**Kick-off: robot vacuum with mop pad**

We build for several shop brands that sell the same floor robot under their own names, 200,000 a year in all. Their buyers live in flats with hard floors, short rugs and pets. They want daily dust, crumbs and hair gone without effort, and a light wipe of the floor in the same pass. It sells at the cheap end, so cost decides wherever two answers both work.

What it must do:
- Run under furniture 85 mm off the floor, and stay within 360 mm in length and width with the mop on.
- Weigh no more than 2.5 kg with an empty bin.
- Clean for 2 hours on a charge, at 0.2 m/s or more. Rated power is 45 W.
- Carry 0.3 kg of grit without losing its footing.
- Pick up along walls on both sides.
- Wipe a track at least 190 mm wide. The mop comes off for washing.
- Cross 10 mm door sills with the mop off.
- Never drive down a stair, and touch furniture without marking it.
- Long hair must not mean a weekly session with scissors.

Owners empty the bin and remove the mop without tools. They may use a screwdriver to change worn parts and the battery.

It must work with our present dock, power supply and infrared remote. The dock has two sprung contacts that touch the robot from below, 63 mm apart and 40 mm behind its nose, with plus on the robot's left. It gives 19 V and 0.6 A. The same supply also has a 5.5 x 2.1 mm barrel plug, which must fit the robot directly. A full charge may take 8 hours.

Processes and suppliers are open.

# The design

**Where the weight and the dirt go**

I start with balance, because 0.3 kg of grit is a seventh of the robot. I plan for 2.1 kg on two driven wheels with a caster under the nose. The axle sits at x = -2.5 from the body's centre, x pointing to the rear, and I want the centre of mass 10 mm ahead of it. A bin at the tail, centred near x = 100, is easy to pull out. Full, it would shift the centre of mass by 0.3 x 112 / 2.4 = 14 mm and sit the robot on its tail. Between the wheels, at x = 20, the same grit shifts it by 4 mm. So the bin goes between the wheels and lifts out under a lid, the battery goes ahead of it and the fan behind.

Even so, fan and bin pull the balance back. Three 3 mm steel plates over the caster, about 120 g together, restore it. They are dead weight, but moulded parts can't supply it in that space. Without the mop the caster carries about 20 x 10 / 103 = 1.9 N, and 1.3 N with a full bin.

**Getting dirt to the mouth**

A roller brush lifts more from rugs. Within 360 mm there is room for one, but it needs another motor and gearbox, and it winds up hair. I choose an open inlet of 60 x 12.5 mm instead. It will clean short rugs less well, and the buyers have them, so this stays open: pick-up there is to be tested, and the brands must say whether it is enough. If not, the roller has to go in.

A mouth that narrow needs feeding. Two three-armed side brushes turn against each other and sweep a radius of 71 mm. They reach 155 mm from the centre line, while the body's side stands at 150, so they touch the wall. Behind the inlet a soft lip hangs to 0.8 mm above the floor, with a stainless facing ahead of it. Its foot spreads forward in two wings, 140 mm across the facing.

Air rises through a chimney into the bin, past a rubber flap that holds the dirt when the fan stops. It then passes a mesh screen and a HEPA cartridge, and a duct takes it to the fan. The 54 mm impeller at 14,000 rpm has a tip speed of 40 m/s, worth roughly 0.9 kPa (half rho u squared). To spare the battery the controller holds it to 12,500 rpm, which leaves 35 m/s and 0.75 kPa. The fan hangs in three rubber grommets to keep its hum out of the shell.

**Wheels that carry most of the robot**

If the wheels were fixed, the mop would either hang clear or lift them. I let the gear case itself be the swing arm, pivoted on the motor's axis, 45.6 mm behind the axle and 42.2 mm above the floor. A tension spring pulls with about 18.6 N at 18.6 mm from the pivot, which gives 18.6 x 18.6 / 45.6 = 7.6 N at each tyre. With the arms' own weight that is about four fifths of the robot. I estimate 1 to 2 N left to press the cloth down. The arm drops 20 degrees, or 15 mm at the wheel, and then presses a microswitch that reports a lifted robot.

A pivot behind the axle has a price: driving forward unloads the tyre by 42.2 / 45.6 = 0.93 of its pull. On a slippery floor (friction 0.4) the springs alone give 0.4 x 15.2 / 1.37 = 4.4 N forward. In reverse the effect turns round and can put nearly the whole weight on the tyres, for about 0.4 x 20 = 8 N, and reverse is how this robot frees itself. A pivot ahead of the axle would swap the two.

A wet cloth drags at about 2 x 0.8 = 1.6 N, and near 4 N with a full bin. That asks 0.06 N m of each wheel; each drive is rated at 0.11 and peaks at 0.39. A brushed motor of 5,600 rpm unloaded and three spur stages (12:50, 12:50, 12:42, together 60.8:1) turn the 60 mm tyre at 80 rpm, or 0.25 m/s. At the peak the last mesh carries 0.39 / 0.0126 = 31 N on 4.6 mm of module 0.6 tooth, about 37 MPa with a form factor of 0.3, where acetal yields at about 65. The gears' life is to be tested. Acetal and PA6 gears alternate, so that unlike plastics mesh. The output runs in a bronze bush, since the wheel hangs outside it.

The side brushes use the same gears with a shorter motor, at 127 rpm and 0.04 N m. One gear set, four times per robot, saves tooling.

**Knocks, stairs and sills**

The front half of the rim is a sprung bumper with 4 mm of travel. A flag cuts a light beam after 1.2 mm and runs on through its slot, so no sensor acts as a stop. At 0.25 m/s the remaining 2.8 mm lasts 11 ms, so a head-on knock will bottom the bumper. A rubber strip meets the furniture first, and three infrared boards behind a dark window let the robot slow down beforehand.

Four cliff sensors look down near the rim. The front pair stands 23 mm ahead of the caster's contact with the floor. Braking at 2 m/s² takes 16 mm, which leaves about 30 ms to react. All emitters are pulsed and only the difference between lit and dark counts, so sunlight can't pass for floor.

The caster's cup is a dome whose leading side forms a ramp, from about 12 mm down to 5.

**Power and wires**

Four 18650 cells give 14.4 V x 2.6 Ah = 37 Wh. The charger gives 0.53 A from the dock's pads or the barrel socket. The main board lies flat over the battery, with keyed sockets along its edges. Leads run beside the bin's well, with a free loop to each swing arm. Only one ribbon joins the top shell to the rest. It is 190 mm long, so that it can be plugged in while the shell is held above its seat. A fuse guards the battery supply, and a rocker cuts every drive.

**Making and servicing it**

At this volume nearly everything is injection moulded: ABS for shells and frames, clear PC for the bin, acetal for gear cases. Walls have about a degree of draft, and slides are kept to places such as the rear vents and the wheel frames' feet. Flat metal is stamped and foam is die-cut.

The four gearboxes are built on the side. Small parts and the caster go into the chassis, then drives, fan and main board from above. The bumper hooks over the front wall and a retainer closes it from below. Six screws from below hold the top shell. Battery, brushes, bin and mop come last, so they also come off first. Each brush has one screw and the battery door two. The mop carrier sits on four pairs of magnets, with two pegs against the drag.

**Against the brief**

- Height 85 mm: met, 76.4 over the button.
- Length and width 360 mm: met, 322 from brush tips to the mop's rubber strip and 310 across the brushes.
- Mass 2.5 kg: not shown yet. The design mass is 2.1, which the sum of the parts and a weighed robot must confirm. Extra grams press on cloth and caster first, so mass needs watching.
- Speed: met by the gearing, 0.25 m/s against 0.2.
- Two hours: to be tested; at full suction it would be missed. The pack allows 18.7 W; the motors' ratings add up to 18.2, and logic at 1 makes 19.2 before losses. So the controller holds the fan to 10 W instead of 14. That makes 15.2 W and leaves 3.5 for losses, but costs about a fifth of the suction; running time and pick-up are to be tested.
- 45 W: met. At the current limits wheels take 12.7 W, brushes 7.2, fan 16.8 on a full pack and logic 1, together 38.
- 0.3 kg of grit: met for balance on a level floor at steady speed, with 1.3 N left on the caster, and for room (at about 1.5 kg per litre it takes 200 ml, of about 250 ahead of the screen). Less than half of that room is below the flap, so grit will cover it. Whether the flap still opens, hard starts and airflow as it fills are to be tested; if it sticks, the chimney must be taller. So is grip with a wet cloth on a slippery floor: 4.4 N of pull against 4 N of drag is my thinnest margin, and brushes and caster drag as well. If the tyres slip, the arm springs must pull harder.
- Walls: the brushes reach 5 mm beyond the body on both sides; pick-up is to be tested.
- Mop track: met, 214 mm against 190.
- Sills: missed at the rocker, else to be tested. Screw heads below the scraper's facing would hang 6.7 mm above the floor, and with the caster up on a square 10 mm sill they would rise only to about 8.5 before the tyres reach the edge. So they sit in dishes pressed into the facing, flush with it, for 8.5 + 1.8 = 10.3 mm. A smooth 60 mm tyre would also need a friction of 1.1 to climb the edge. So 24 grooves, 3.4 mm wide and 2 deep, run right across the tread, and the sill's corner can enter them by half their width. To lift half the robot there, 22.4 mm ahead of the axle, takes 10.3 x 0.0224 = 0.23 N m of each wheel, below its peak of 0.39. On sills less than 80 mm across the caster drops off the far side before the tyres reach the edge, and the facing is then back at 8.1 mm, since the body sits 0.4 lower there without the mop. Flat front ends would catch. These ends are turned up to 8.1 + 2.3 = 10.4 mm, so that they slide onto the sill. The climb, that slide and bevelled sills are to be tested. Behind the wheels the rocker hangs 3.1 mm below the chassis, which leaves about 5 mm above the floor without the mop. Once the tyres are down beyond the sill, a narrow sill catches on the rocker, and a wide one can press it and switch the robot off. It must be sunk by those 3.1 mm, flush with the chassis, whose smooth underside can slide over the sill; that is to be tested too.
- Stairs: missed in reverse, else to be tested. Nothing looks down behind the wheels. So the controller lets the robot back only along floor it has just driven over, as its wheel encoders count it, and the manual keeps the dock, which it backs out of, away from stairs. How far slipping tyres falsify that count is to be tested, and until then I count the need as missed.
- Marks on furniture: to be tested. In reverse the mop carrier leads, or the tail with the mop off, and bare plastic would scrape. So both have a rubber strip like the bumper's, which stands 1 mm beyond the carrier's edge and 0.9 beyond the tail.
- Hair: no roller to cut free; what gathers at brushes and caster is to be tested.
- Tools: met. Bin and mop need none; brushes and battery need a screwdriver.
- Dock, supply and plug: met in plan, with pads 63 mm apart, plus on the left, and a barrel socket in the tail. The pads are 18 mm long and centred 42 behind the nose, so contacts at 40 land on them. Charging takes 0.53 x 16.8 = 8.9 W of the supply's 11.4. The brief doesn't say how high the contacts spring: whether they reach the pads, 11 mm above the floor, must be measured on the dock. Range of the remote is to be tested.
- Charge in 8 hours: 2.6 / 0.53 = 4.9 hours plus the taper; the taper is to be tested.
- Cost: not costed, which must be done before release. The eleven boards and the steel plates are where I would look first.

The limits on fan and backing belong in the controller's program and have no shape in the model that follows, which still shows the rocker before it is sunk. I won't release the robot for sale until both limits are in, the rocker is sunk, the robot is costed and all the tests above are passed. The limit on backing comes first, because a robot that backs off a landing can hit someone below.

design.py (build123d, millimetres) builds the pieces and their assembly, and ends with product, the parts list, where each made piece names the folder of its shop programs. Its other words: bodies: what moves as one, the first standing still; joins: how the copies of a body hold; joints: a tree, each at 0 in the pose drawn; stops: copies that meet at the end of a range; couples: gears, screws, belts and cables; followers: pushed along until they touch; rolls: how it runs on the floor; springs: their two ends; cables: drawn only; order: each copy with the way it comes from, and how far; show: about six seconds of the product at work; along: threaded on before the wire is fixed; bends: pressed aside as the other moves; limbs: a latch, tab or flap that bends as part of its piece; yearly: how many are made in a year; spec: the ratings, loads, sizes and flows of such a product; drives: what moves each axis; tools: tool points with their payload. Part 1 of 3:

FILE: design.py
import math
from functools import cache

from build123d import *


# Mouldings. The nose points to -x; angles round the rim count from the nose toward +y.
SHELL, WALL, THIN, RIB, PLAY, DRAFT = 3, 2.5, 1.8, 1.5, 0.3, 1.0
SMALL_PILOT, SMALL_CLEAR, SMALL_BOSS = 1.75, 2.5, 4.8  # for 2.2 thread-forming screws
PILOT, CLEAR, BOSS = 2.3, 3.3, 6.2  # for 2.9 thread-forming screws
SWITCH_PILOT = 1.6  # for the microswitches' 2.0 thread-forming screws
SIDES = (-1, 1)  # left, right

# Body
FLOOR_Z, NOSE_Z, RING_Z, LEDGE_Z = 9, 12, 18, 22  # heights above the ground
SEAM_Z, TOP_Z, FRONT_WALL_Z = 68, 76, 65.3
FLAT_R, CONE_R, REAR_R, STEP_R, FRONT_R, FLARE = 120, 141.5, 149.2, 136.5, 142.4, 0.9
NOTCH_X, NOTCH_Y, NOTCH_SLANT = -2, 135, 32
NOSE_STEP, RAMP_X = [(5.8, 39.2, 15), (-80, 105), (-160, 105)], -51
TOWERS = [(x, s * y) for x, y in ((-60, 78), (14, 140), (92, 70)) for s in SIDES]  # the rear pair under the mop
TOWER_D, TOWER_Z = 7.5, 52
LABEL, SERIAL_LABEL, GATE_X = (10.5, 40, -31, 31), (43.5, 55, -34.5, 34.5), 25.3
INLET, INLET_Z = (-18.5, -6, -30, 30), 16.5
ROCKER, ROCKER_Z = (59.5, 85.5), 11
JACK_X, JACK_Z = 148, 29
VENTS, VENT_SIZE = [(y, z) for y in (28.5, 45, 61.5) for z in (41.4, 45.6, 49.8)], (14.2, 2.1)
PADS, PAD_SIZE, PAD_T, PAD_Z, PAD_SEAT_Z = [(-108.7, s * 31.5) for s in SIDES], (18, 14), 0.5, 11, 14.5
PAD_TAB, PAD_TAB_L, BLADE_W, BLADE_Z = 2.6, 3.5, 2.8, 24.2  # the blade is a 2.8 x 0.5 quick-connect tab to DIN 46244
CLIFF_ANGLES, CLIFF_R, CLIFF_LENS, CLIFF_SCREW, CLIFF_SEAT_Z, CLIFF_Z = (-68, -13.5, 13.5, 68), 132, 4.8, 14.5, 19.5, 28
CLIFF_CELL, CLIFF_CELL_Y = (6, 9.6), 5.4  # emitter and receiver each have a cell of their own, with a wall between them
# Steel plates over the caster keep the centre of mass 10 ahead of the axle without the mop, and 6 with a full bin.
WEIGHT_R, WEIGHT_X, WEIGHT_Y, WEIGHT_Z, WEIGHT_T, WEIGHTS, WEIGHT_SCREWS = 137, -103.5, 26, 36.5, 3, 3, [(-117, s * 14) for s in SIDES]

# Battery
DOOR, DOOR_R, DOOR_Z, DOOR_DIMPLE = (-95.4, -25, -46, 46), 12, 16.5, (-55, 51)
DOOR_SCREWS, DOOR_STEP, DOOR_SEAT_Z = [(-69.7, -52.3), (-64.5, 59.4)], (-76.4, -52.4, 40, 55), 14.8
PACK, PACK_X, PACK_Z, POCKET_Z = (67, 73, 19), -60.2, 14.2, 35.2
POCKET_LAND = (-95.1, -94, -10, 10)  # thickens the wall between the pocket and the caster's well
LEAD_HOLE, PLUG_Z, BAY = (-64.4, 45.7), (22, 41.4), (21, 15.4)

# Scraper
SCRAPER_X, SCRAPER_TIP, SCRAPER_WING, SCRAPER_W, SCRAPER_T, LIP_T = 4.3, (-36.8, 70), 37.5, 10.3, 0.5, 3
SCRAPER_SCREWS = [(-24.2, -53.3), (-0.5, -31), (-0.5, 0), (-0.5, 31), (-24.2, 53.3)]
SCRAPER_DISH, SCRAPER_TURN = (2.4, 3.7, 1.9), (4.6, 0.5)  # dishes for the screws' heads: radius at floor and mouth, depth; turned-up ends: length, slope

# Bumper
BUMPER_R, BUMPER_Z, FLANGE_Z, FLANGE_R, BUMP, BUMPER_GAP = 150, 21.8, 65.5, 137.3, 4, 8.7
RETAINER_T, RETAINER_ANGLES, RETAINER_SCREW_R = 3, (-70, -35, 0, 35, 70), 146.2
STRIKER_Y, STRIKER_X, STRIKER_Z = 64, -120, 59
# A flag on each striker cuts the beam of a light barrier after BUMP_TRIP, and runs on through its slot for the rest of the stroke.
BARRIER, BARRIER_X, BARRIER_Z, BARRIER_SLOT, BARRIER_EAR = (6.4, 13.6, 10.8), -111, 49, (5, 7.5), (-6.8, 4.8, 2)  # ear: hole, width, thickness
BUMP_TRIP, FLAG_Z, FLAG_T = 1.2, 54.5, 1.6
SEAT_Y, SEAT_Z, SEAT_X, BUMPER_SPRING = 108, 30, -79, (6.5, 0.45, 18)  # spring: outside, wire, fitted length
WINDOW_Z, WINDOW_Y, WINDOW_T, STRIP_Z, TAIL_STRIP_Z = (47, 58), 122, 1.4, (31, 39), (56, 64)
WINDOW_OPENINGS = [(3 - WINDOW_Y, -88), (-24, 24), (88, WINDOW_Y - 3)]

# Caster
CASTER_X, CASTER_WELL_D, CASTER_WELL_Z, CUP_R, TRAIL, ROLLER_D, ROLLER_W = -114, 38, 25, 17.6, 8.7, 16, 15
CUP_Z, DOME_X, DOME_R, STEM_D, STEM_COLLAR, STEM_BOSS_Z = (5, 23.7), 6, 40, 4, 0.8, 33

# Gear train of wheels and brushes: x from the output to the motor, z from the motor's face to the output
PINION_TEETH, WHEEL_TEETH, OUTPUT_TEETH, FINE, COARSE, SHIFT, BACKLASH = 12, 50, 42, 0.5, 0.6, 0.3, 0.12
SECOND_U = COARSE * (PINION_TEETH + OUTPUT_TEETH) / 2
FIRST_U = SECOND_U + FINE * (PINION_TEETH + WHEEL_TEETH) / 2
MOTOR_U = FIRST_U + FINE * (PINION_TEETH + WHEEL_TEETH) / 2
STAGE, LAST_STAGE = WHEEL_TEETH / PINION_TEETH, OUTPUT_TEETH / PINION_TEETH
FIRST_GEAR_Z, SECOND_GEAR_Z, OUTPUT_GEAR_Z = (3, 5.6), (6.2, 9.2), (10, 14.6)
CASE_R, CASE_TAIL_R, CASE_SEAM, CASE_W = 15, 13.4, 7.5, 17
PIN_D, PIN_PRESS, PIN_SEAT, PIN_RUN, PIN_L, FIRST_PIN_Z, SECOND_PIN_Z = 2, 1.92, 2.05, 2.2, 14, 0.5, 3.5
BUSH, JOURNAL_D, TAIL_D, HEX, HEX_Z = (8, 11, 6), 7.85, 5.9, 6, (22.6, 30)
MOTOR_D, MOTOR_HOLES, WHEEL_MOTOR_L, BRUSH_MOTOR_L, FAN_MOTOR_D, FAN_MOTOR_L = 24.4, 8.5, 30.8, 18.5, 28, 22

# Wheel modules
AXLE_X, TYRE_D, TYRE_W, TYRE_Y, TREAD_BLOCKS, RIM_D, CASE_Y = -2.5, 60, 15.5, 110.5, 24, 52, 92.5
OPENING = [(-35, 105.5), (-20.5, 105.5), (-20.5, 90), (26.3, 90), (26.3, 105.5), (37.5, 105.5), (37.5, 127.3), (-35, 127.3)]
# With the mop on, the arms' springs carry four fifths of the weight and 1 to 2 N press the cloth down; without it the arms rise by SETTLE to their stops.
ARM_RISE, SETTLE, DROP, EAR_R, EAR_D, EAR_END, EAR_T = 15, 0.7, 20, 19, 5.4, 22.5, 3.8
ARM_STOP, ARM_STOP_D, SADDLE_Y, SADDLE_HORN = (-6.5, 95.5), 8, (75.4, 78), 16.5
HUB_SEAT_D, HUB_SEAT_Z = 6.5, HEX_Z[1] + 1.3  # the sunk seat of the wheel's screw
PIVOT = (AXLE_X + MOTOR_U * math.cos(math.radians(ARM_RISE)), TYRE_D / 2 + MOTOR_U * math.sin(math.radians(ARM_RISE)))
CASE_SCREWS = [(u, s * v) for u, v in ((8, 16.6), (MOTOR_U, EAR_R)) for s in SIDES]
FRAME, FRAME_Y, FRAME_T, FRAME_SCREWS = (-37.5, 62.5, 30, 67.5), (90.7, 130.5), 2.4, [(-42.5, 106), (67.5, 118)]
TRUNNION_D, ANCHOR_X, SPRING_Y, ARM_SPRING, TIE_R = 9, -22, 105.5, (7, 0.8), 3
ENCODER_Z, BOARD_T, MAIN_BOARD_T = -WHEEL_MOTOR_L - 1.5, 1.2, 1.6
# Hinge-lever microswitch of the D2F-L pattern: from its holes the lever is free at 9.7 and switches at 6.8, and the dropped arm presses it to 5.5.
SWITCH_SIZE, SWITCH_HOLES, LEVER_HINGE, LEVER_L, LEVER_ANGLE = (6.5, 12.8, 5.8), [(5, -3.25), (5, 3.25)], (-0.25, -5.2), 12, 21
DROP_SWITCH = (57.2, 102, 22.2)

# Side brushes
BRUSHES, BRUSH_ANGLES, BRUSH_R, HUB_D, DISH_R, DISH_DEPTH = [(-83.5, s * 84) for s in SIDES], (101, 16), 71, 25, 35.5, 4
ARM_TILT, SOCKET_R, SOCKET_Z, SLEEVE_L, TUFT_D = 11, 13, 9.2, 8, 2.6
BRUSH_DRIVE_Z, BRUSH_DRIVE_ANGLE, COLLAR_Z = 41.7, 121.3, 19
BRUSH_LUGS, BRUSH_TAIL = [(-19, 0), (14, -19), (14, 19)], (MOTOR_U + 15.2, 0)

# Bin and fan
BIN, BIN_Z, BIN_R, BIN_T, CHIMNEY_Z, OUTLET = (-20.5, 60, -51, 51), (18.5, 65.7), 6, 2.2, 42, (26, 53.5, 63.5)
FILTER, FILTER_X, FILTER_BAND, SLOT_W = (8, 66, 40), 46, 3, 69.7  # the slot squeezes the foam band by 25 to 38 per cent
SCREEN, SCREEN_X, SCREEN_T, MESH = (69.2, 45), 43.6, 2, (65, 40, 0.2)
BIN_LID_Z, GASKET_T, CATCH_Z, CATCH_W, CATCH_T, BEAD_W, BEAD = (66.7, 68.3), 1.5, 54.2, 22, 1.5, 8, 0.8
TAB_W, TAB_Z, TAB_OUT, KEY_X = 16, (48.6, 52.4), 2.2, -8
HANDLE_X, HANDLE_Y, HANDLE_Z, HANDLE_BORE = 20, 36, 70.6, 1.95
FAN_X, FAN_Z, SCROLL_Z, IMPELLER_R, EYE_R, VANES, DUCT_X, DUCT_FALL = 104, 38, 51.5, 27, 14, 9, 63, 5
FAN_SCREWS, FAN_TOWER_Z, BULKHEAD_X = [(-17, 37.5), (-25, -35.5), (26, -37)], 42, 75
COVER_SCREWS = [(-2, 37.2), (-8, -40.3), (32.3, -27.2), (7.2, 57)]
GROMMET, LUG_T, GROMMET_SQUEEZE = (6, 9, 12, 2), 2, 0.2  # bore, neck, flanges and their thickness
EXHAUST_R, EXHAUST_ANGLES, SEAL_T, SEAL_WEB = 143.7, (7.7, 30), 3, 3  # the exhaust's mouth, in degrees from the tail

# Top
LID_R, HINGE_X, HINGE_R, HINGE_Y, LID_OPEN = 105, -46, 3.8, 90, 100
LID_MAGNETS, BUTTON_X, BUTTON_D = [(78, s * 52) for s in SIDES], -78, 20
FINGER, FINGER_Z = (95, 127, -16, 16, 10), 65.2  # a recess that reaches 9 under the lid's edge, with 8 of room below it

# Mop
MOP_X, MOP_Y, MOP_R, MOP_CORNER, HEM_X, CLOTH_T, HEM_T = 75.6, 109, 166.5, 22, 87, 2, 1
CLOTH_INSET, QUILT_X, QUILT_Y, QUILT_PITCH, QUILT_ANGLE = 3, 118, -5, 73, 55
CARRIER_Z, TONGUE_X, TAPES, TAPE = (CLOTH_T, 5.2), HEM_X + 8.3, [(121, s * 55) for s in SIDES], (50, 20, 0.6)
MOP_MAGNETS, MOP_RESTS = [(x, s * y) for x, y in ((110, 24), (98, 52)) for s in SIDES], [(137.5, s * 45) for s in SIDES]

# Boards
MAIN_BOARD, MAIN_Z, MAIN_HOLES = (-94, -30, -58, 58), 45, [(x, s * 24) for x in (-83, -41) for s in SIDES]
CLIFF_BOARD = (-4.5, 4.5, -11.5, 18)
EYE_ANGLES, EYE_BOARD_R, EYE_BOARD, EYE_HOLES, EYE_Z = (-47, 0, 47), 126, (-10, 10, -15, 15), [(-6, -11), (-6, 11)], 54.5
TACT_D, TACT_TRAVEL = 3.4, 0.25
BUTTON_BOARD, BUTTON_HOLES, BUTTON_BOARD_Z, TACT_H = (-17, 14, -21, 21), [(0, -15), (0, 15)], 64, 7
SOCKETS = {  # main board: JST series, ways, x, y, turn; plugs that fit the same socket have the same pins
    "battery": ("XH", 3, -64.4, 53, 0), "rocker": ("XH", 2, -35, 42, 90), "pads": ("ZH", 2, -89.5, 16, 90), "jack": ("ZH", 2, -35, 31, 90), "fan": ("PH", 3, -35, -42, 90),
    "left wheel": ("PH", 7, -42, -53, 0), "right wheel": ("PH", 7, -42, 53, 0), "left brush": ("PH", 2, -89.5, -32, 90), "right brush": ("PH", 2, -89.5, 32, 90),
    "left cliff": ("PH", 8, -82, -53, 0), "right cliff": ("PH", 8, -82, 53, 0), "left bump": ("ZH", 3, -89.5, -42, 90), "right bump": ("ZH", 3, -89.5, 42, 90),
    "top": ("PH", 12, -35, 0, 90),
}
SERIES = {"XH": (2.5, 5.8, 9.8, 3), "PH": (2, 4.5, 8, 2), "ZH": (1.5, 3.5, 5.6, 1), "SH": (1, 3.2, 3, 1)}  # pitch, width, height with the plug, amperes


def polar(r, angle):
    return r * math.cos(math.radians(angle)), r * math.sin(math.radians(angle))


def on_rim(angle, r, z=0):
    """A place at the rim, with its x pointing outward."""
    return Rot(0, 0, 180 - angle) * Pos(r, 0, z)


def spots(place, points):
    return [tuple((place * Pos(x, y)).position)[:2] for x, y in points]


def both(half):
    """Points of the right side, and their mirror images on the left."""
    return half + [(p[0], -p[1], *p[2:]) for p in reversed(half)]


def outline(corners):
    """A sketch through corners (x, y) or (x, y, radius)."""
    area = sum(a[0] * b[1] - b[0] * a[1] for a, b in zip(corners, corners[1:] + corners[:1]))
    face = Face(Wire.make_polygon([c[:2] for c in (corners if area > 0 else corners[::-1])]))
    return rounded(face, [c for c in corners if len(c) > 2 and c[2]])


def rounded(sketch, corners):
    face = sketch.faces()[0]
    for x, y, r in corners:
        face = face.fillet_2d(r, [min(face.vertices(), key=lambda v: math.hypot(v.X - x, v.Y - y))])
    return face


def rect(x0, x1, y0, y1, r=0):
    return outline([(x0, y0, r), (x1, y0, r), (x1, y1, r), (x0, y1, r)])


def centred(at, length, width, r=0):
    return rect(at[0] - length / 2, at[0] + length / 2, at[1] - width / 2, at[1] + width / 2, r)


def disc(at, d):
    return Face(Wire.make_circle(d / 2, Plane((at[0], at[1], 0))))


def hexagon(flats):
    return outline([polar(flats / math.sqrt(3), 60 * k) for k in range(6)])


def grown(sketch, by):
    wire = sketch.faces()[0].outer_wire()
    face = Face(wire.offset_2d(by, Kind.INTERSECTION) if by else wire)
    return face if face.normal_at().Z > 0 else -face


def prisms(sketches, z0, z1, draft=DRAFT, true_at=None):
    """Extrusions from z0 to z1 that narrow toward z1 by the draft; they have the sketch's size at z0 or true_at."""
    solids = []
    for face in [f for s in (sketches if isinstance(sketches, list) else [sketches]) for f in s.faces()]:
        solid = Solid.extrude(Pos(0, 0, z0) * face, (0, 0, z1 - z0))
        if draft:
            neutral = Plane((0, 0, z0 if true_at is None else true_at), z_dir=(0, 0, z1 - z0))
            solid = solid.draft([f for f in solid.faces() if abs(f.normal_at().Z) < 1e-6], neutral, draft)
        solids.append(solid)
    return solids


def ring(profile, start=0, end=360):
    """A profile of (r, z) or (r, z, radius) revolved about z."""
    return Rot(0, 0, start) * Solid.revolve(Rot(90, 0, 0) * outline(profile), end - start, Axis.Z)


def rod(start, way, d, length):
    return Solid.make_cylinder(d / 2, length, Plane(start, z_dir=way))


def pad(sketches, z0, z1, draft=DRAFT):
    add(prisms(sketches, z0, z1, draft))


def pocket(sketches, z0, z1, draft=DRAFT):
    add(prisms(sketches, z0, z1, draft), mode=Mode.SUBTRACT)


def cones(places, d, z0, z1, draft=DRAFT, true_at=None):
    return prisms([disc(at, d) for at in places], z0, z1, draft, true_at)


def cores(places, d, mouth, floor):
    """Cored holes with a lead-in at the mouth: drafted for thread-forming screws, straight for pins and bushes."""
    lead = math.copysign(0.4, floor - mouth)
    taper = abs(floor - mouth) * math.tan(math.radians(0.6)) / 2 if d in (PILOT, SMALL_PILOT, SWITCH_PILOT) else 0
    return [Pos(x, y) * ring([(0, mouth), (d / 2 + 0.3, mouth), (d / 2 + taper, mouth + lead), (d / 2 - taper, floor), (0, floor)]) for x, y in places]


def cut(*features):
    add([solid for feature in features for solid in feature], mode=Mode.SUBTRACT)


def bosses(places, d, z0, z1, draft=DRAFT):
    add(cones(places, d, z0, z1, draft))


def holes(places, d, z0, z1, draft=0):
    cut(cones(places, d, z0, z1, draft))


def pilots(places, d, mouth, floor):
    cut(cores(places, d, mouth, floor))


def turned(profile, mode=Mode.ADD):
    revolve(Rot(90, 0, 0) * outline(profile), Axis.Z, mode=mode)


def ahead_of_notch(shift=0):
    """The plan of all that lies ahead of the slanted notches at the bumper's ends."""
    edge = [(NOTCH_X + shift + (y - NOTCH_Y) * math.tan(math.radians(NOTCH_SLANT)), y) for y in (120, 165)]
    return outline(both(edge + [(-170, 165)]))


def cliff_place(angle, z=0):
    """A cliff sensor, with its screw end (+y) toward the nose."""
    return on_rim(angle, CLIFF_R, z) * Rot(0, 0, 0 if angle > 0 else 180)


def brush_drive(side):
    return Plane((*BRUSHES[side > 0], BRUSH_DRIVE_Z), x_dir=(*polar(1, -side * BRUSH_DRIVE_ANGLE), 0), z_dir=(0, 0, -1)).location


def wheel_drive(side, turn=0):
    """A swing arm, dropped by that angle."""
    x, z = polar(1, ARM_RISE + turn)
    return Plane((PIVOT[0] - MOTOR_U * x, side * CASE_Y, PIVOT[1] - MOTOR_U * z), x_dir=(x, 0, z), z_dir=(0, side, 0)).location


def ear(turn=0):
    """The upper ear of the swing arm (x, z), with the arm dropped by that angle."""
    x, z = polar(EAR_R, 90 + ARM_RISE + turn)
    return PIVOT[0] + x, PIVOT[1] + z


RETAINER_SCREWS = [polar(RETAINER_SCREW_R, 180 - a) for a in RETAINER_ANGLES]
CLIFF_SCREWS = [spots(cliff_place(a), [(0, CLIFF_SCREW)])[0] for a in CLIFF_ANGLES]
BRUSH_POSTS = [p for s in SIDES for p in spots(brush_drive(s), BRUSH_LUGS)]
FRAME_POSTS = [(x, s * y) for s in SIDES for x, y in FRAME_SCREWS]
FAN_POSTS = spots(Pos(FAN_X, 0), FAN_SCREWS)
DROP_POSTS = [p for s in SIDES for p in spots(Pos(DROP_SWITCH[0], s * DROP_SWITCH[1]), SWITCH_HOLES)]
BARRIER_POSTS = [(BARRIER_X + BARRIER_EAR[0], s * STRIKER_Y) for s in SIDES]
EYE_POSTS = [p for a in EYE_ANGLES for p in spots(on_rim(a, EYE_BOARD_R), EYE_HOLES)]
BUTTON_POSTS = spots(Pos(BUTTON_X, 0), BUTTON_HOLES)
BRUSH_POST_Z = BRUSH_DRIVE_Z - CASE_SEAM - THIN
GROMMET_Z = SCROLL_Z - LUG_T - GROMMET[3]
FAN_SEAT_Z, FAN_POST_Z = GROMMET_Z + GROMMET_SQUEEZE, SCROLL_Z + GROMMET[3] - GROMMET_SQUEEZE
PAD_LEG_X, PAD_TAB_Y = (PAD_SIZE[0] - PAD_T) / 2, (PAD_SIZE[1] - PAD_TAB) / 2
PAD_TAB_FLAT = PAD_SEAT_Z + SHELL - PAD_Z + PAD_TAB_L - 3 * PAD_T + 1.5 * PAD_T * math.pi / 2  # the height of a tab before it is bent over
# The arm's spring hooks round the prong under the frame's slot and round the upper ear; its length runs over both hooks.
HOOK, HOOK_R = (ANCHOR_X - 0.6, ear()[1] - 2.9), ARM_SPRING[0] / 2
ARM_SPRING_L = math.dist(HOOK, ear()) + 2 * HOOK_R
HINGE_Z, DECK_Z = TOP_Z - HINGE_R, TOP_Z - SHELL
LID_SEAT_Z, MAGNET_Z = DECK_Z - PLAY, DECK_Z - 2


def door_plan():
    (x1, y1), (x2, y2) = DOOR_SCREWS
    plan = rect(*DOOR, DOOR_R) + [rect(*DOOR_STEP, 1.5), disc((x1, y1), 14), rect(x1 - 7, x1 + 7, y1, -40), disc((x2, y2), 13), rect(x2 - 6.5, x2 + 6.5, 50, y2)]
    return rounded(plan, [(x1 - 7, DOOR[2], 3), (x1 + 7, DOOR[2], 3), (DOOR_STEP[0], DOOR[3], 3), (DOOR_STEP[1], DOOR[3], 3)])


def dishes(lift=0):
    """The shallow spherical dishes in which the brushes turn."""
    r = (DISH_R**2 + DISH_DEPTH**2) / (2 * DISH_DEPTH)
    top, reach = NOSE_Z + DISH_DEPTH + lift, DISH_R + 8
    at = lambda x: (x, 0, top - r + math.sqrt(r * r - x * x))
    section = Wire([Edge.make_three_point_arc(at(0), at(reach / 2), at(reach)), *Wire.make_polygon([at(reach), (reach, 0, 1), (0, 0, 1), at(0)], close=False).edges()])
    return [Pos(x, y) * Rot(0, 0, 90 if y > 0 else -90) * Solid.revolve(Face(section), 360, Axis.Z) for x, y in BRUSHES]


@cache
def tub(t):
    """The chassis as a solid body: its skin (t = 0), or the room inside a wall of t."""
    inner = min(t, 2)
    nose = ring([(0, 0), (0, NOSE_Z + t), (FLAT_R, NOSE_Z + t), (FLAT_R + 21, NOSE_Z + 7 + t), (FLAT_R + 21, 0)]).fuse(*dishes(t))
    ramp = outline([(RAMP_X - 2 * (z - NOSE_Z - t), z) for z in (1.5, 25)] + [(-170, 25), (-170, 1.5)])
    raised = prisms(grown(outline(both(NOSE_STEP)), t), 2, 24, 20, NOSE_Z + t)[0] + Solid.extrude(Plane.XZ.offset(160) * ramp, (0, 320, 0))
    rim = ring([(STEP_R - t, 0), (STEP_R + 0.4 - t, LEDGE_Z + t), (FRONT_R - FLARE - t, LEDGE_Z + t), (FRONT_R + 0.1 - t, 74), (160, 74), (160, 0)])
    with BuildPart() as body:
        turned([(0, FLOOR_Z + t), (FLAT_R - t / 5, FLOOR_Z + t), (CONE_R - t / 5, RING_Z + t), (REAR_R - FLARE - t, RING_Z + t, 0.8 if t else 2),
                (REAR_R - t, SEAM_Z + t), (0, SEAM_Z + t)])
        add(rim & prisms(ahead_of_notch(1.2 * t), -1, 75, true_at=RING_Z)[0], mode=Mode.SUBTRACT)
        add(nose & raised, mode=Mode.SUBTRACT)
        cut(prisms(grown(door_plan(), PLAY + inner), 8, DOOR_Z + inner),
            prisms(centred((PACK_X, 0), PACK[0] + 2.4 + 2 * inner, 80 + 2 * inner, 6 + inner), 15, POCKET_Z + inner),  # battery pocket
            prisms(centred(LEAD_HOLE, BAY[0] + 2 * inner, BAY[1] + 2 * inner, 1 + inner), 15, POCKET_Z + inner),  # bay for its plug, with a fingertip's room on each side
            cones([(CASTER_X, 0)], CASTER_WELL_D + 2 * t, 8, CASTER_WELL_Z + t),
            cones(BRUSHES, HUB_D + 2.4 + 2.2 * t, 8, COLLAR_Z + inner),
            prisms([centred(at, 22 + 2 * t, 20 + 2 * t, 0.8 + t) for at in PADS], 8, PAD_SEAT_Z + t),
            prisms(centred(ROCKER, 22.4 + 2 * inner, 16.4 + 2 * inner, 0.8 + inner), 8, ROCKER_Z + inner),
            cones(TOWERS[:2], 13 + 2 * inner, 8, NOSE_Z + 3.3 + inner),  # spot faces in the dishes
            cones(TOWERS, TOWER_D + 2 * inner, 8, TOWER_Z + 1.3 * t, 0.7),
            cones([polar(146, 180 - a) for a in RETAINER_ANGLES], 13 + 1.6 * inner, LEDGE_Z - 1, 32 + inner),  # niches for the bumper's bosses
            cones(MOP_MAGNETS, 6.15 + 2 * inner, 8, FLOOR_Z + 3 + inner, DRAFT if t else 0))
        if not t:
            groove = lambda r: ring([(r - 1.2, FLOOR_Z - 0.2), (r + 1.2, FLOOR_Z - 0.2), (r + 0.3, FLOOR_Z + 1.1), (r - 0.3, FLOOR_Z + 1.1)])
            cut(prisms(rect(*LABEL, 1.5) - disc((GATE_X, 0), 5), FLOOR_Z - 0.2, FLOOR_Z + 0.7, 40, FLOOR_Z), [Pos(GATE_X, 0) * groove(7), Pos(FAN_X, 0) * groove(38.2)],
                prisms(rect(*SERIAL_LABEL, 1), FLOOR_Z - 0.2, FLOOR_Z + 0.25, 40, FLOOR_Z),
                cones(FAN_POSTS, 6, 8, FAN_TOWER_Z, 0.7),  # hollows of the fan's posts
                prisms([cliff_place(a) * centred((0, s * CLIFF_LENS), 5.5, 8, 0.5) for a in CLIFF_ANGLES for s in SIDES], 8, CLIFF_SEAT_Z),
                prisms([cliff_place(a) * centred((0, 0), 4.6, 4) for a in CLIFF_ANGLES], 8, CLIFF_SEAT_Z - 1.5))
            bosses([(CASTER_X, 0)], 8.5, CASTER_WELL_Z, CUP_Z[1] + STEM_COLLAR)  # thrust face of the caster
            pad(disc((CASTER_X, 0), CASTER_WELL_D + 1) - disc((CASTER_X, 0), 2 * CUP_R - 4.2), CASTER_WELL_Z + 0.5, CUP_Z[1] + 0.6)  # backs the cup's rim under a heavy load
            pad(rect(*POCKET_LAND), POCKET_Z + 0.5, DOOR_Z, 0.5)
    return body.part


def chassis_ribs():
    """What stands on the chassis floor."""
    x0, x1, y0, y1 = INLET
    ribs = prisms([cliff_place(a) * centred((0, 0), 9.4, 23.6, 1) for a in CLIFF_ANGLES], 10, CLIFF_Z)
    ribs += prisms(rect(x0 - 5, x1 + 3.4, y0 - 4, y1 + 4, 1), 13, INLET_Z)
    ribs += prisms([rect(9, 58, y - RIB / 2, y + RIB / 2) for y in (-42, -14, 14, 42)], 10, BIN_Z[0])
    ribs += prisms([Rot(0, 0, a) * rect(112, 148, -RIB / 2, RIB / 2) for a in (-47, -28, 28, 47)], 10, 24, 0.5)
    ribs += prisms(rect(JACK_X - 3, 149, -8.5, 8.5), 19, JACK_Z + 7.5, 0)
    for s in SIDES:
        side = lambda x0, x1, y0, y1: rect(x0, x1, s * y0, s * y1)
        ribs += prisms(side(FRAME[0], 40.2, 110.8, 130.3) + side(FRAME[0], -34.4, 88, 112), 10, FRAME[2], 0.5)
        ribs += prisms(side(FRAME[0] - 0.6, 28, 87, 89.5), 10, 62, 0.5)
        ribs += prisms(side(BULKHEAD_X, BULKHEAD_X + 2.7, 44, 130), 10, 64, 0.5)  # stiffens the floor
        ribs += prisms([side(x, x + 12, y, y + RIB) for x in (4, 26) for y in (61.4, 74.3)], 10, 18)  # channel of the wires
        saddle = prisms(side(PIVOT[0] - SADDLE_HORN, PIVOT[0] + 8.5, *SADDLE_Y), 10, PIVOT[1], 0.5)[0]  # the swing arm's inner bearing, under its motor
        saddle -= prisms(side(PIVOT[0], PIVOT[0] + SADDLE_HORN, 0, CASE_Y), PIVOT[1] - 10, PIVOT[1] + 1, 0)[0]  # its front horn takes the spring's pull
        ribs += [saddle - rod((PIVOT[0], 0, PIVOT[1]), (0, s, 0), MOTOR_D + 0.3, CASE_Y)]
        fence = STRIKER_Y + BARRIER_EAR[1] / 2 + 0.1  # ties the light barrier's post to the wall, and keeps the barrier square
        ribs += prisms(side(-124, -115.2, fence - 1.2, fence + 1.2), 10, BARRIER_Z, 0.5, BARRIER_Z) + prisms(side(-123.5, -115.2, fence, fence + 1.2), BARRIER_Z, BARRIER_Z + 1.8)
        ribs += prisms(centred(WEIGHT_SCREWS[s > 0], 21, 1.8), CASTER_WELL_Z, WEIGHT_Z)
        ribs += prisms(side(11, 17, 142, 148), 19, TOWER_Z + 1, 0.5)
        ribs += prisms(side(-99, SEAT_X + 1.9, SEAT_Y - 5.4, SEAT_Y + 5.4) - side(-100, SEAT_X + 0.15, SEAT_Y - 3.6, SEAT_Y + 3.6), 13, SEAT_Z + 4, 0.5)
        ribs += prisms(side(-96, SEAT_X + 1, SEAT_Y - 0.8, SEAT_Y + 0.8), 13, SEAT_Z - BUMPER_SPRING[0] / 2 - 0.1, 0.5)
    for places, d, top in ((CLIFF_SCREWS, SMALL_BOSS, CLIFF_Z), (SCRAPER_SCREWS, SMALL_BOSS, BIN_Z[0]), (DOOR_SCREWS, SMALL_BOSS, 23.5), (DROP_POSTS, SMALL_BOSS, DROP_SWITCH[2]),
                           (MAIN_HOLES, SMALL_BOSS, MAIN_Z), (BRUSH_POSTS, BOSS - 0.4, BRUSH_POST_Z), (FRAME_POSTS, BOSS - 0.4, FRAME[2]), (FAN_POSTS, 9.2, FAN_SEAT_Z),
                           (FAN_POSTS, GROMMET[0] - 0.2, FAN_POST_Z), (BARRIER_POSTS, SMALL_BOSS, BARRIER_Z), (WEIGHT_SCREWS, BOSS - 0.4, WEIGHT_Z),
                           ([(CASTER_X, 0)], 8.5, STEM_BOSS_Z)):
        ribs += cones(places, d, 10, top, 0.7, top)
    return ribs


def vents(length):
    return [Plane.YZ.offset(120) * s for s in prisms([centred(at, *VENT_SIZE, 0.9) for at in VENTS], 0, length, -DRAFT)]


def jack_bore(length):
    return Plane.YZ.offset(JACK_X) * Pos(0, JACK_Z) * ring([(0, -3), (4.15, -3), (4.15, 0), (5.6, 0), (6, length), (0, length)])


def chassis_undersides():
    """The holes that open downward: for the screws of scraper and door, and the caster's stem."""
    return cores(SCRAPER_SCREWS, SMALL_PILOT, NOSE_Z, BIN_Z[0] - 1.2) + cores(DOOR_SCREWS, SMALL_PILOT, DOOR_Z, 22.2) + cores([(CASTER_X, 0)], STEM_D + 0.2, CUP_Z[1] + STEM_COLLAR, STEM_BOSS_Z)


def make_chassis():
    with BuildPart() as room:
        add(tub(SHELL))
        cut(chassis_ribs())
    with BuildPart() as chassis:
        add(tub(0))
        add(room.part, mode=Mode.SUBTRACT)
        # openings in the floor
        cut(prisms([outline([(x, s * y, 0.6) for x, y in OPENING]) for s in SIDES], 8, FRAME[2] + 1, -0.5),
            prisms([rect(*INLET, 1), centred(ROCKER, 19.2, 12.9)], 8, INLET_Z + 1, -0.5),
            prisms([centred((x + s * PAD_LEG_X, y + t * PAD_TAB_Y), 1, PAD_TAB + 0.4) for x, y in PADS for s in SIDES for t in SIDES], 13, 20, 0),
            prisms([centred((x + PAD_LEG_X, y), 1, BLADE_W + 0.4) for x, y in PADS], 13, 20, 0),
            prisms(centred(LEAD_HOLE, 7, 12, 1.5), POCKET_Z - 1, POCKET_Z + 3, 0),
            prisms([cliff_place(a) * centred((0, s * CLIFF_CELL_Y), *CLIFF_CELL, 0.5) for a in CLIFF_ANGLES for s in SIDES], CLIFF_Z, CLIFF_SEAT_Z),
            cones(BRUSHES, BUSH[1] + 4.1, COLLAR_Z - 1, COLLAR_Z + 3, 0))
        # the lower front wall with notches for sensors, strikers and springs; vents and socket in the rear wall
        cut(prisms(ahead_of_notch(BUMP + 1 - BUMPER_GAP), SEAM_Z + 1, FRONT_WALL_Z),
            prisms([on_rim(a, 142) * centred((0, 0), 10, 26) for a in EYE_ANGLES], SEAM_Z, WINDOW_Z[0]),
            prisms([centred((-127, s * STRIKER_Y), 12, WALL + 0.7) for s in SIDES], SEAM_Z, STRIKER_Z - 0.6, 0.5),
            prisms([centred((-90.2, s * SEAT_Y), 18.6, 8.6) for s in SIDES], SEAM_Z, SEAT_Z - BUMPER_SPRING[0] / 2 - 0.4, 0.5),
            vents(30), [jack_bore(4)])
        # screw holes
        cut(cones(TOWERS, CLEAR, TOWER_Z - 1, TOWER_Z + 4, 0), cones(TOWERS, BOSS + 0.5, TOWER_Z + 4, TOWER_Z + WALL, 10), chassis_undersides(),
            cores(CLIFF_SCREWS, SMALL_PILOT, CLIFF_Z, 19), cores(DROP_POSTS, SWITCH_PILOT, DROP_SWITCH[2], 14), cores(MAIN_HOLES, SMALL_PILOT, MAIN_Z, POCKET_Z + 1.8),
            cores(BRUSH_POSTS, PILOT, BRUSH_POST_Z, 18), cores(FRAME_POSTS[::2], PILOT, FRAME[2], 12), cores(FRAME_POSTS[1::2], PILOT, FRAME[2], 19),
            cores(FAN_POSTS, PILOT, FAN_POST_Z, FAN_TOWER_Z + 1.8), cores(BARRIER_POSTS, SMALL_PILOT, BARRIER_Z, 35), cores(WEIGHT_SCREWS, PILOT, WEIGHT_Z, CASTER_WELL_Z + 2.5))
    return chassis.part


def make_battery_door():
    with BuildPart() as door:
        pad(door_plan(), DOOR_Z, NOSE_Z)
        pocket(rect(DOOR[0] + RIB, DOOR[1] - RIB, DOOR[2] + RIB, DOOR[3] - RIB, DOOR_R - RIB) + centred((LEAD_HOLE[0], 46), 20, 14, 1), DOOR_Z, PACK_Z)
        add(dishes(), mode=Mode.SUBTRACT)
        holes([DOOR_DIMPLE], 1.8, NOSE_Z - 0.1, NOSE_Z + 0.3, 30)
        holes(DOOR_SCREWS, 5.2, NOSE_Z - 1, DOOR_SEAT_Z, DRAFT)
        holes(DOOR_SCREWS, SMALL_CLEAR, NOSE_Z, DOOR_Z)
    return door.part


def make_battery_pad():
    with BuildPart() as foam:
        pad(centred((0, 0), 40, 50, 3), 0, 3, 0)
    return foam.part


def make_counterweight():
    plan = disc((0, 0), 2 * WEIGHT_R) & rect(-150, WEIGHT_X, -WEIGHT_Y, WEIGHT_Y)
    with BuildPart() as plate:
        pad(rounded(plan, [(x, s * WEIGHT_Y, 3) for x in (-WEIGHT_R, WEIGHT_X) for s in SIDES]), 0, WEIGHT_T, 0)
        holes(WEIGHT_SCREWS, CLEAR, 0, WEIGHT_T)
    return plate.part


def scraper_line(inset, tip_x=SCRAPER_TIP[0]):
    """The scraper's rear edge, moved forward by inset: its knee and its tip on the right side."""
    slope, wing = math.tan(math.radians(SCRAPER_WING)), math.cos(math.radians(SCRAPER_WING))
    y = lambda x: SCRAPER_TIP[1] - inset / wing - (x - SCRAPER_TIP[0]) * slope
    return (SCRAPER_X - inset, y(SCRAPER_X - inset)), (tip_x, y(tip_x))


def scraper_corners(rear=0, front=SCRAPER_W, tip_x=SCRAPER_TIP[0], ends=(0.6, 2)):
    (knee, tip), (inner_knee, inner_tip) = scraper_line(rear, tip_x), scraper_line(front, tip_x)
    half = [(*knee, 14 - rear), (*tip, ends[0]), (*inner_tip, ends[1]), (*inner_knee, 14 - front)]
    return both(half)


def scraper_form(t):
    """What is pressed up from the facing's plane, dishes and front ends: the room below the sheet (t = 0), or that room with a sheet of t."""
    (floor, mouth, depth), (length, slope) = SCRAPER_DISH, SCRAPER_TURN
    by = t * math.tan(math.atan2(depth, mouth - floor) / 2)
    bend = SCRAPER_TIP[0] + length + t * math.tan(math.atan(slope) / 2)
    wedge = outline([(bend, t), (bend - 8, t + 8 * slope), (bend - 8, t)])
    dished = [Pos(x, y) * ring([(0, t), (mouth + by, t), (floor + by, depth + t), (0, depth + t)]) for x, y in SCRAPER_SCREWS]
    return dished + [Solid.extrude(Plane.XZ.offset(80) * wedge, (0, 160, 0))]


def make_scraper_facing():
    with BuildPart() as facing:
        pad(outline(scraper_corners()), 0, SCRAPER_T, 0)
        add(scraper_form(SCRAPER_T))
        add(prisms(outline(scraper_corners()), 0, 4, 0), mode=Mode.INTERSECT)
        cut(scraper_form(0))
        holes(SCRAPER_SCREWS, SMALL_CLEAR, 0, 4)
    return facing.part


def make_scraper_lip():
    with BuildPart() as lip:
        pad(outline(scraper_corners(-1.4)), NOSE_Z, NOSE_Z - LIP_T, 0)
        pad(outline(scraper_corners(-1.4, -0.15, -14, (0, 0))), NOSE_Z - LIP_T, 0.8)  # the blade ends short of the brushes
        holes(SCRAPER_SCREWS, SMALL_CLEAR, NOSE_Z, NOSE_Z - LIP_T)
        cut([Pos(0, 0, NOSE_Z - LIP_T - SCRAPER_T) * solid for solid in scraper_form(SCRAPER_T)])  # seats of the facing's dishes and ends
    return lip.part


def make_charging_pad(bent=True):
    """A channel that stands on the shoulders of its legs; its four tabs are bent over inside the chassis, and a blade takes the lead's terminal."""
    x, t, shoulder, top = PAD_SIZE[0] / 2, PAD_T, PAD_SEAT_Z - PAD_Z, PAD_SEAT_Z + SHELL - PAD_Z
    tab = [(x, top + t, 2 * t), (x - PAD_TAB_L, top + t), (x - PAD_TAB_L, top), (x - t, top, t)]
    if not bent:
        tab = [(x, PAD_TAB_FLAT), (x - t, PAD_TAB_FLAT)]
    half = [(x, 0, 2 * t), *tab, (x - t, t, t)]
    section = outline(half + [(-p[0], *p[1:]) for p in reversed(half)])
    with BuildPart() as contact:
        extrude(Plane.XZ * section, PAD_SIZE[1] / 2, both=True)
        pocket(centred((0, 0), 20, PAD_SIZE[1] - 2 * PAD_TAB), shoulder, 12, 0)
        pad(centred((PAD_LEG_X, 0), t, BLADE_W), shoulder, BLADE_Z - PAD_Z, 0)
    return contact.part


def make_cliff_window():
    with BuildPart() as window:
        pad(centred((0, CLIFF_CELL_Y), CLIFF_CELL[0] - 0.6, CLIFF_CELL[1] - 0.6, 0.6), 0, 1.2, 0)
        pad(centred((0, CLIFF_LENS), 3.6, 5.6, 1.2), 0, -1.2, 20)
    return window.part


def bumper_face(z, depth=0):
    """The radius of the bumper's drafted face at that height."""
    return BUMPER_R - depth - (z - BUMPER_Z) * math.tan(math.radians(DRAFT))


def window_seat(beyond):
    """The window's rebate and the three openings in it."""
    z0, z1 = WINDOW_Z
    band = lambda z0, z1, depth: ring([(bumper_face(z0, depth), z0), (152 + beyond, z0 - 0.05 * (4 + beyond)), (152 + beyond, z1 + 0.05 * (4 + beyond)), (bumper_face(z1, depth), z1)], 100, 260)
    lane = lambda y0, y1: prisms(rect(-200, -60, y0, y1), 40, 64, 0)[0]
    openings = [band(z0 + 1.5, z1 - 1.5, WALL + 0.5) & lane(*span) for span in WINDOW_OPENINGS]
    return [band(z0, z1, WINDOW_T) & lane(-WINDOW_Y, WINDOW_Y)] + openings


def make_bumper():
    top, hook = SEAM_Z - PLAY, FRONT_R - SHELL - 0.25
    with BuildPart() as bumper:
        turned([(BUMPER_R, BUMPER_Z), (bumper_face(top), top, 4), (FLANGE_R, top), (FLANGE_R, FLANGE_Z + 0.3), (bumper_face(FLANGE_Z, WALL), FLANGE_Z - 0.1, 0.5), (BUMPER_R - WALL, BUMPER_Z)])
        add(prisms(ahead_of_notch(-BUMPER_GAP), BUMPER_Z - 1, SEAM_Z), mode=Mode.INTERSECT)
        add(window_seat(0), mode=Mode.SUBTRACT)
        bosses(RETAINER_SCREWS, SMALL_BOSS, 30, BUMPER_Z)
        for s in SIDES:
            # a striker passes the front wall and hooks behind it
            head = (disc((0, 0), 2 * hook) - disc((0, 0), 2 * hook - 3.4)) & centred((-125, s * STRIKER_Y), 20, 10)
            pad(head + rect(-132.8, STRIKER_X, s * STRIKER_Y - WALL / 2, s * STRIKER_Y + WALL / 2), FLANGE_Z + 0.6, STRIKER_Z, 0.5)
            pad(rect(STRIKER_X - 0.5, BARRIER_X - BUMP_TRIP, s * STRIKER_Y - FLAG_T / 2, s * STRIKER_Y + FLAG_T / 2), FLANGE_Z + 0.6, FLAG_Z, 0.5)  # flag
            # the spring's seat and the tongue that enters it
            seat = SEAT_X - BUMPER_SPRING[2]
            blade = outline(both([(-102.5, 3.3), (seat, 3.2), (seat, 2.6), (seat + 5, 2.5), (seat + 6.5, 1.4)]))
            extrude(Plane.XZ.offset(-s * SEAT_Y) * Pos(0, SEAT_Z) * blade, 0.8, both=True)
        pilots(RETAINER_SCREWS, SMALL_PILOT, BUMPER_Z, 28.5)
    return bumper.part


def make_bumper_window():
    z0, z1 = WINDOW_Z[0] + 0.1, WINDOW_Z[1] - 0.1
    with BuildPart() as window:
        turned([(bumper_face(z0), z0 + 0.08), (bumper_face(z1), z1 - 0.08), (bumper_face(z1, WINDOW_T - 0.03), z1), (bumper_face(z0, WINDOW_T - 0.03), z0)])
        add(prisms(outline(both([(-160, WINDOW_Y - 3), (-82, WINDOW_Y - 0.1)])), z0 - 1, z1 + 1, 0), mode=Mode.INTERSECT)
    return window.part


def make_bumper_strip():
    z0, z1 = STRIP_Z
    with BuildPart() as strip:
        add(ring([(bumper_face(z0, -0.03), z0), (bumper_face(z0, -1), z0), (bumper_face(z1, -1), z1), (bumper_face(z1, -0.03), z1)], 100, 260))
    return strip.part


def make_tail_strip():
    (z0, z1), face = TAIL_STRIP_Z, lambda z: REAR_R - FLARE * (SEAM_Z - z) / (SEAM_Z - RING_Z)
    with BuildPart() as strip:
        add(ring([(face(z0) + 0.03, z0), (face(z0) + 1, z0), (face(z1) + 1, z1), (face(z1) + 0.03, z1)], -75, 75))
    return strip.part


def make_bumper_retainer():
    low, nose = BUMPER_Z - RETAINER_T, STEP_R + 0.4 + BUMP
    with BuildPart() as retainer:
        turned([(nose, low), (BUMPER_R - 0.1, low, 1.2), (BUMPER_R, BUMPER_Z), (nose, BUMPER_Z)])
        add(prisms(ahead_of_notch(-BUMPER_GAP), BUMPER_Z + 1, low - 1), mode=Mode.INTERSECT)
        for s in SIDES:
            arc = lambda profile, a0, a1: ring(profile, 180 + min(s * a0, s * a1), 180 + max(s * a0, s * a1))
            add([arc([(130, 10), (r, 10), (r, 30), (130, 30)], a0, a1) for r, a0, a1 in ((141.6, 8, 19), (141.6, 31, 56), (143, 56, 63), (142, 63, 74), (143, 74, 92))], mode=Mode.SUBTRACT)
            add([arc([(130, 10), (155, 10), (155, low + 0.7), (130, low + 0.7)], a0, a1) for a0, a1 in ((3, 19.3), (19.7, 27.5), (75, 82.8), (83.2, 92))], mode=Mode.SUBTRACT)
        holes(RETAINER_SCREWS, 4.6, low - 1, low + 1.5, DRAFT)
        holes(RETAINER_SCREWS, SMALL_CLEAR, low, BUMPER_Z)
    return retainer.part


def coil(outside, wire, length):
    with BuildPart() as spring:
        pad(disc((0, 0), outside) - disc((0, 0), outside - 2 * wire), 0, length, 0)
    return spring.part


def make_bumper_spring():
    return coil(*BUMPER_SPRING)


def make_arm_spring():
    outside, wire = ARM_SPRING
    root, bar = outside - wire, HOOK_R - wire / 2
    eye = disc((0, HOOK_R), outside) - disc((0, HOOK_R), outside - 2 * wire) + rect(-bar, bar, root + 0.1, outside + 0.1)
    with BuildPart() as spring:
        add(Pos(0, 0, root) * coil(outside, wire, ARM_SPRING_L - 2 * root))
        for end in (Location(), Pos(0, 0, ARM_SPRING_L) * Rot(180, 0, 0)):
            extrude(end * (Plane.XZ * eye), wire / 2, both=True)
    return spring.part


def bin_plan(by=0):
    x0, x1, y0, y1 = BIN
    return rect(x0 - by, x1 + by, y0 - by, y1 + by, BIN_R + by)


def well(by=0):
    """The bin's well in the top shell, with room for the lid's catches and a groove for the bin's key; its front wall holds the bin against the outlet's seal."""
    top = LID_SEAT_Z - 1 if by else TOP_Z + 1
    catches = centred((HANDLE_X, 0), CATCH_W + 2 + 2 * by, 2 * (BIN[3] + 3 + TAB_OUT + by), 0.5 + by)
    groove = rect(KEY_X - 1.2 - by, KEY_X + 1.2 + by, BIN[3] - 3, BIN[3] + 3 + by, 0.5 + by)
    return prisms([Pos(0.4, 0) * bin_plan(0.5 + by), groove], top, 20.5, true_at=BIN_Z[0]) + prisms(catches, top, TAB_Z[0] - 1 - by, true_at=TAB_Z[0])


def finger_recess(by=0):
    """The recess at the lid's edge: its hollow, or its outside with a wall of that thickness."""
    x0, x1, y0, y1, r = FINGER
    by_side = by - 0.6
    return prisms(rect(x0 - by_side, x1 + by_side, y0 - by_side, y1 + by_side, r + by_side), LID_SEAT_Z + (-1 if by else 0.5), FINGER_Z - by, 3, LID_SEAT_Z)


def hinge_stop():
    lean = math.radians(LID_OPEN - 90)
    return HINGE_X - HINGE_R / math.cos(lean) - HINGE_R * math.tan(lean)


def keyhole(at, way):
    """The section of a slot into which a pin snaps from above (way = 1) or below."""
    x, z = at
    return (disc(at, PIN_D) + outline([(x - 1.2, z + 4 * way), (x + 1.2, z + 4 * way), (x + 0.85, z + 0.5 * way), (x - 0.85, z + 0.5 * way)])).faces()[0]


@cache
def crown(t):
    """The top shell as a solid body: its skin (t = 0), or the room inside a wall of t."""
    cap = lambda r, edge: ring([(0, SEAM_Z - 2 * t), (r - t, SEAM_Z - 2 * t), (r - t - 0.3, TOP_Z - t, edge - t), (0, TOP_Z - t)])
    with BuildPart() as body:
        add(cap(REAR_R, 7))
        cut(prisms(ahead_of_notch(1.2 * t - 0.9), TOP_Z + 1, SEAM_Z - 6))
        add(cap(FRONT_R, 5))
        pocket((disc((0, 0), 2 * (LID_R + 0.8 + t)) & rect(HINGE_X, 200, -200, 200)) + grown(rect(*FINGER), t), TOP_Z, LID_SEAT_Z - t)
    return body.part


def hinge_trough(t=0):
    """The trough in which the lid's edge turns: its hollow, or its outside with a wall of t."""
    end, low = HINGE_Y + 5.5 + t, HINGE_Z - HINGE_R - 0.4
    with BuildPart() as trough:
        pad(rect(hinge_stop() - t, HINGE_X + HINGE_R + 0.5 + t, -end, end), TOP_Z - 2 * t, low - t)
        if t:
            pad(rect(hinge_stop() - t, HINGE_X, -end, end), TOP_Z - 2 * t, DECK_Z + 0.5, 0)
        else:
            pocket([centred((HINGE_X, s * (HINGE_Y + 3.3)), 5, 6) + centred((HINGE_X + 3.3, s * (HINGE_Y + 2)), 2.4, 2) for s in SIDES], low, HINGE_Z + 2.2)
            # a ledge on which the open lid's edge bears, so that the pins don't take the leverage
            pocket(rect(HINGE_X + HINGE_R * math.sin(math.radians(LID_OPEN - 90)), HINGE_X + 6, 10 - HINGE_Y, HINGE_Y - 10), low, HINGE_Z - 2.2)
            add([Solid.extrude(Plane.XZ.offset(-s * HINGE_Y) * keyhole((HINGE_X, HINGE_Z), 1), (0, s * 5.45, 0)) for s in SIDES])
    return trough.part


def shell_hollows():
    """What is sunk into the top shell from above: the hinge's trough, the bin's well, the finger recess and the magnets' seats."""
    return [hinge_trough()] + well() + finger_recess() + cones(LID_MAGNETS, 10, TOP_Z, MAGNET_Z - PLAY) + cones(LID_MAGNETS, 6.15, TOP_Z, MAGNET_Z - PLAY - 3, 0)


def arm_stop(side):
    """A tube that reaches down to the swing arm and leads a load on the deck into its nose, over the axle."""
    at = [(ARM_STOP[0], side * ARM_STOP[1])]
    with BuildPart() as stop:
        add(cones(at, ARM_STOP_D, LID_SEAT_Z - SHELL + 0.5, 42, 0.7, 45))
        holes(at, ARM_STOP_D - 3, 42, LID_SEAT_Z - SHELL, 0.7)
        add(wheel_drive(side, -SETTLE) * prisms(case_plan(), CASE_SEAM, -3)[0], mode=Mode.SUBTRACT)
    return stop.part


def make_top_shell():
    posts = ((TOWERS, BOSS, PILOT, TOWER_Z + WALL), (EYE_POSTS, SMALL_BOSS, SMALL_PILOT, EYE_Z + BOARD_T),
             (BUTTON_POSTS, SMALL_BOSS, SMALL_PILOT, BUTTON_BOARD_Z + BOARD_T))
    with BuildPart() as shell:
        add(crown(0))
        add(crown(SHELL), mode=Mode.SUBTRACT)
        add([hinge_trough(2)] + well(THIN) + finger_recess(2) + cones(LID_MAGNETS, 13.6, MAGNET_Z, MAGNET_Z - 2.3) + cones(LID_MAGNETS, 10, MAGNET_Z, MAGNET_Z - 5.3))
        cut(shell_hollows())
        pocket(rect(55, 70, -OUTLET[0] - 7.5, OUTLET[0] + 7.5), 20, 69)  # notch for the fan's duct
        add([post for places, d, _, end in posts for post in cones(places, d, DECK_Z + 0.5, end, 0.7, end)] + [arm_stop(s) for s in SIDES])
        for a in (-70, -50, -20, 0, 20, 50, 70):  # ribs, whose fingers centre the shell in the chassis
            pad(Rot(0, 0, a) * rect(FINGER[1] + 2 if a == 0 else 107, 146.6, -RIB / 2, RIB / 2), DECK_Z + 0.3, SEAM_Z + 0.3)
            pad(Rot(0, 0, a) * rect(140, REAR_R - SHELL - 0.2, -0.6, 0.6), SEAM_Z + 0.3, SEAM_Z - 3.5, 2)
        cut(*[cores(places, pilot, end, DECK_Z) for places, _, pilot, end in posts], cones([(BUTTON_X, 0)], BUTTON_D + 0.5, DECK_Z - 1, TOP_Z, 0))
    return shell.part


def lid_bores(reach=0):
    return [rod((HINGE_X, s * (HINGE_Y + reach), HINGE_Z), (0, -s, 0), PIN_RUN, 7 + reach) for s in SIDES]

def make_lid():
    back = HINGE_X + HINGE_R + 1.5
    nose = outline([(HINGE_X - HINGE_R, HINGE_Z), (HINGE_X - HINGE_R + 0.05, TOP_Z, HINGE_R - 0.1), (back, TOP_Z), (back, DECK_Z), (HINGE_X - 2, DECK_Z), (HINGE_X - 2.1, HINGE_Z)])
    with BuildPart() as lid:
        turned([(0, DECK_Z), (LID_R + 0.05, DECK_Z), (LID_R, TOP_Z, 0.8), (0, TOP_Z)])
        pocket(rect(-110, back, -110, 110), HINGE_Z, TOP_Z + 1, 0)
        extrude(Plane.XZ * nose, HINGE_Y, both=True)
        add([rod((HINGE_X, s * HINGE_Y, HINGE_Z), (0, -s, 0), 6, 9) for s in SIDES])
        pad([rect(HINGE_X - 3, HINGE_X + 3, s * (HINGE_Y - 9), s * HINGE_Y) for s in SIDES], HINGE_Z, DECK_Z + 0.2, 0)
        cut(lid_bores())
        bosses(LID_MAGNETS, 9, DECK_Z, MAGNET_Z)
        holes(LID_MAGNETS, 6.15, MAGNET_Z, MAGNET_Z + 3)
        bosses([(LID_R - 22, s * 20) for s in SIDES], 3, DECK_Z, LID_SEAT_Z, 20)
    return lid.part


def make_button():
    r, seat = BUTTON_D / 2, BUTTON_BOARD_Z + BOARD_T + TACT_H
    with BuildPart() as button:
        turned([(0, seat), (TACT_D / 2 - 0.01, seat), (TACT_D / 2 - 0.01, seat - 2.2), (TACT_D / 2 + 0.3, seat - 2.5), (2.8, seat - 2.5), (2.9, TOP_Z - 1.3), (r - 1.6, TOP_Z - 1.3), (r - 1.5, DECK_Z - 1.9), (r + 1.6, DECK_Z - 1.9), (r + 1.55, DECK_Z - 0.6),
                (r, DECK_Z - 0.6), (r - 0.1, TOP_Z + 0.4, 0.8), (0, TOP_Z + 0.4)])
    return button.part


def roller_slot(t=0):
    return rect(-0.2 - t, 25, -ROLLER_W / 2 - 0.5 - t, ROLLER_W / 2 + 0.5 + t)


def dome(t=0):
    """The ball of the cup's underside: it stands behind the stem, so that the leading side is a ramp for sills."""
    return Pos(DOME_X, 0, CUP_Z[0] - 0.4 + DOME_R) * Solid.make_sphere(DOME_R - t)


def cup_body():
    """The caster cup as a solid body, with the roller's pocket and the two slots into which its pin snaps."""
    with BuildPart() as body:
        turned([(0, CUP_Z[0]), (CUP_R - 0.3, CUP_Z[0], 7), (CUP_R, CUP_Z[1]), (0, CUP_Z[1])])
        add(dome(), mode=Mode.INTERSECT)
        pocket(roller_slot(), 4, ROLLER_D + 0.8)
        holes([(TRAIL + 0.5, s * ROLLER_W / 2) for s in SIDES], 13, 4, ROLLER_D / 2 - 1.5, 20)  # flats at the pin's ends
        extrude(Plane.XZ * keyhole((TRAIL, ROLLER_D / 2), -1), 11.2, both=True, mode=Mode.SUBTRACT)
    return body.part


def make_caster_cup():
    with BuildPart() as room:
        turned([(0, CUP_Z[0] + THIN), (CUP_R - 0.3 - THIN, CUP_Z[0] + THIN, 5.2), (CUP_R - THIN, CUP_Z[1]), (0, CUP_Z[1])])
        add(dome(THIN), mode=Mode.INTERSECT)
        pocket(roller_slot(THIN), 4, ROLLER_D + 0.8 + THIN)
        pocket(rect(TRAIL - 3, 20, -15, 15), 4, 11)
        pocket(rect(1, 20, -15, 15), 4, 8.4)
        holes([(0, 0)], 8.4, 4, CUP_Z[1], DRAFT)
    with BuildPart() as cup:
        add(cup_body())
        add(room.part, mode=Mode.SUBTRACT)
        pilots([(0, 0)], STEM_D - 0.04, CUP_Z[1], CUP_Z[1] - 5.6)
    return cup.part


def make_caster_roller():
    r, w = ROLLER_D / 2, ROLLER_W / 2
    with BuildPart() as roller:
        turned([(PIN_RUN / 2, -w), (r - 1.1, -w, 0.6), (r + 0.08, 0, 14), (r - 1.1, w, 0.6), (PIN_RUN / 2, w)])
        for s in SIDES:
            turned([(2.8, s * w), (5.2, s * w), (5.1, s * 0.9), (2.9, s * 0.9)], mode=Mode.SUBTRACT)
    return roller.part


STEM_GROOVE = STEM_BOSS_Z - CUP_Z[1] + 0.2
STEM_PROFILE = [(0, -5), (1.7, -5), (STEM_D / 2, -4.6), (STEM_D / 2, 0), (3.5, 0), (3.5, STEM_COLLAR), (STEM_D / 2, STEM_COLLAR), (STEM_D / 2, 11.6), (1.7, 12), (0, 12)]


def make_caster_stem():
    with BuildPart() as stem:
        turned(STEM_PROFILE)
        pocket(disc((0, 0), 6) - disc((0, 0), 3.2), STEM_GROOVE, STEM_GROOVE + 0.65, 0)  # groove for a DIN 6799 3.2 clip
    return stem.part
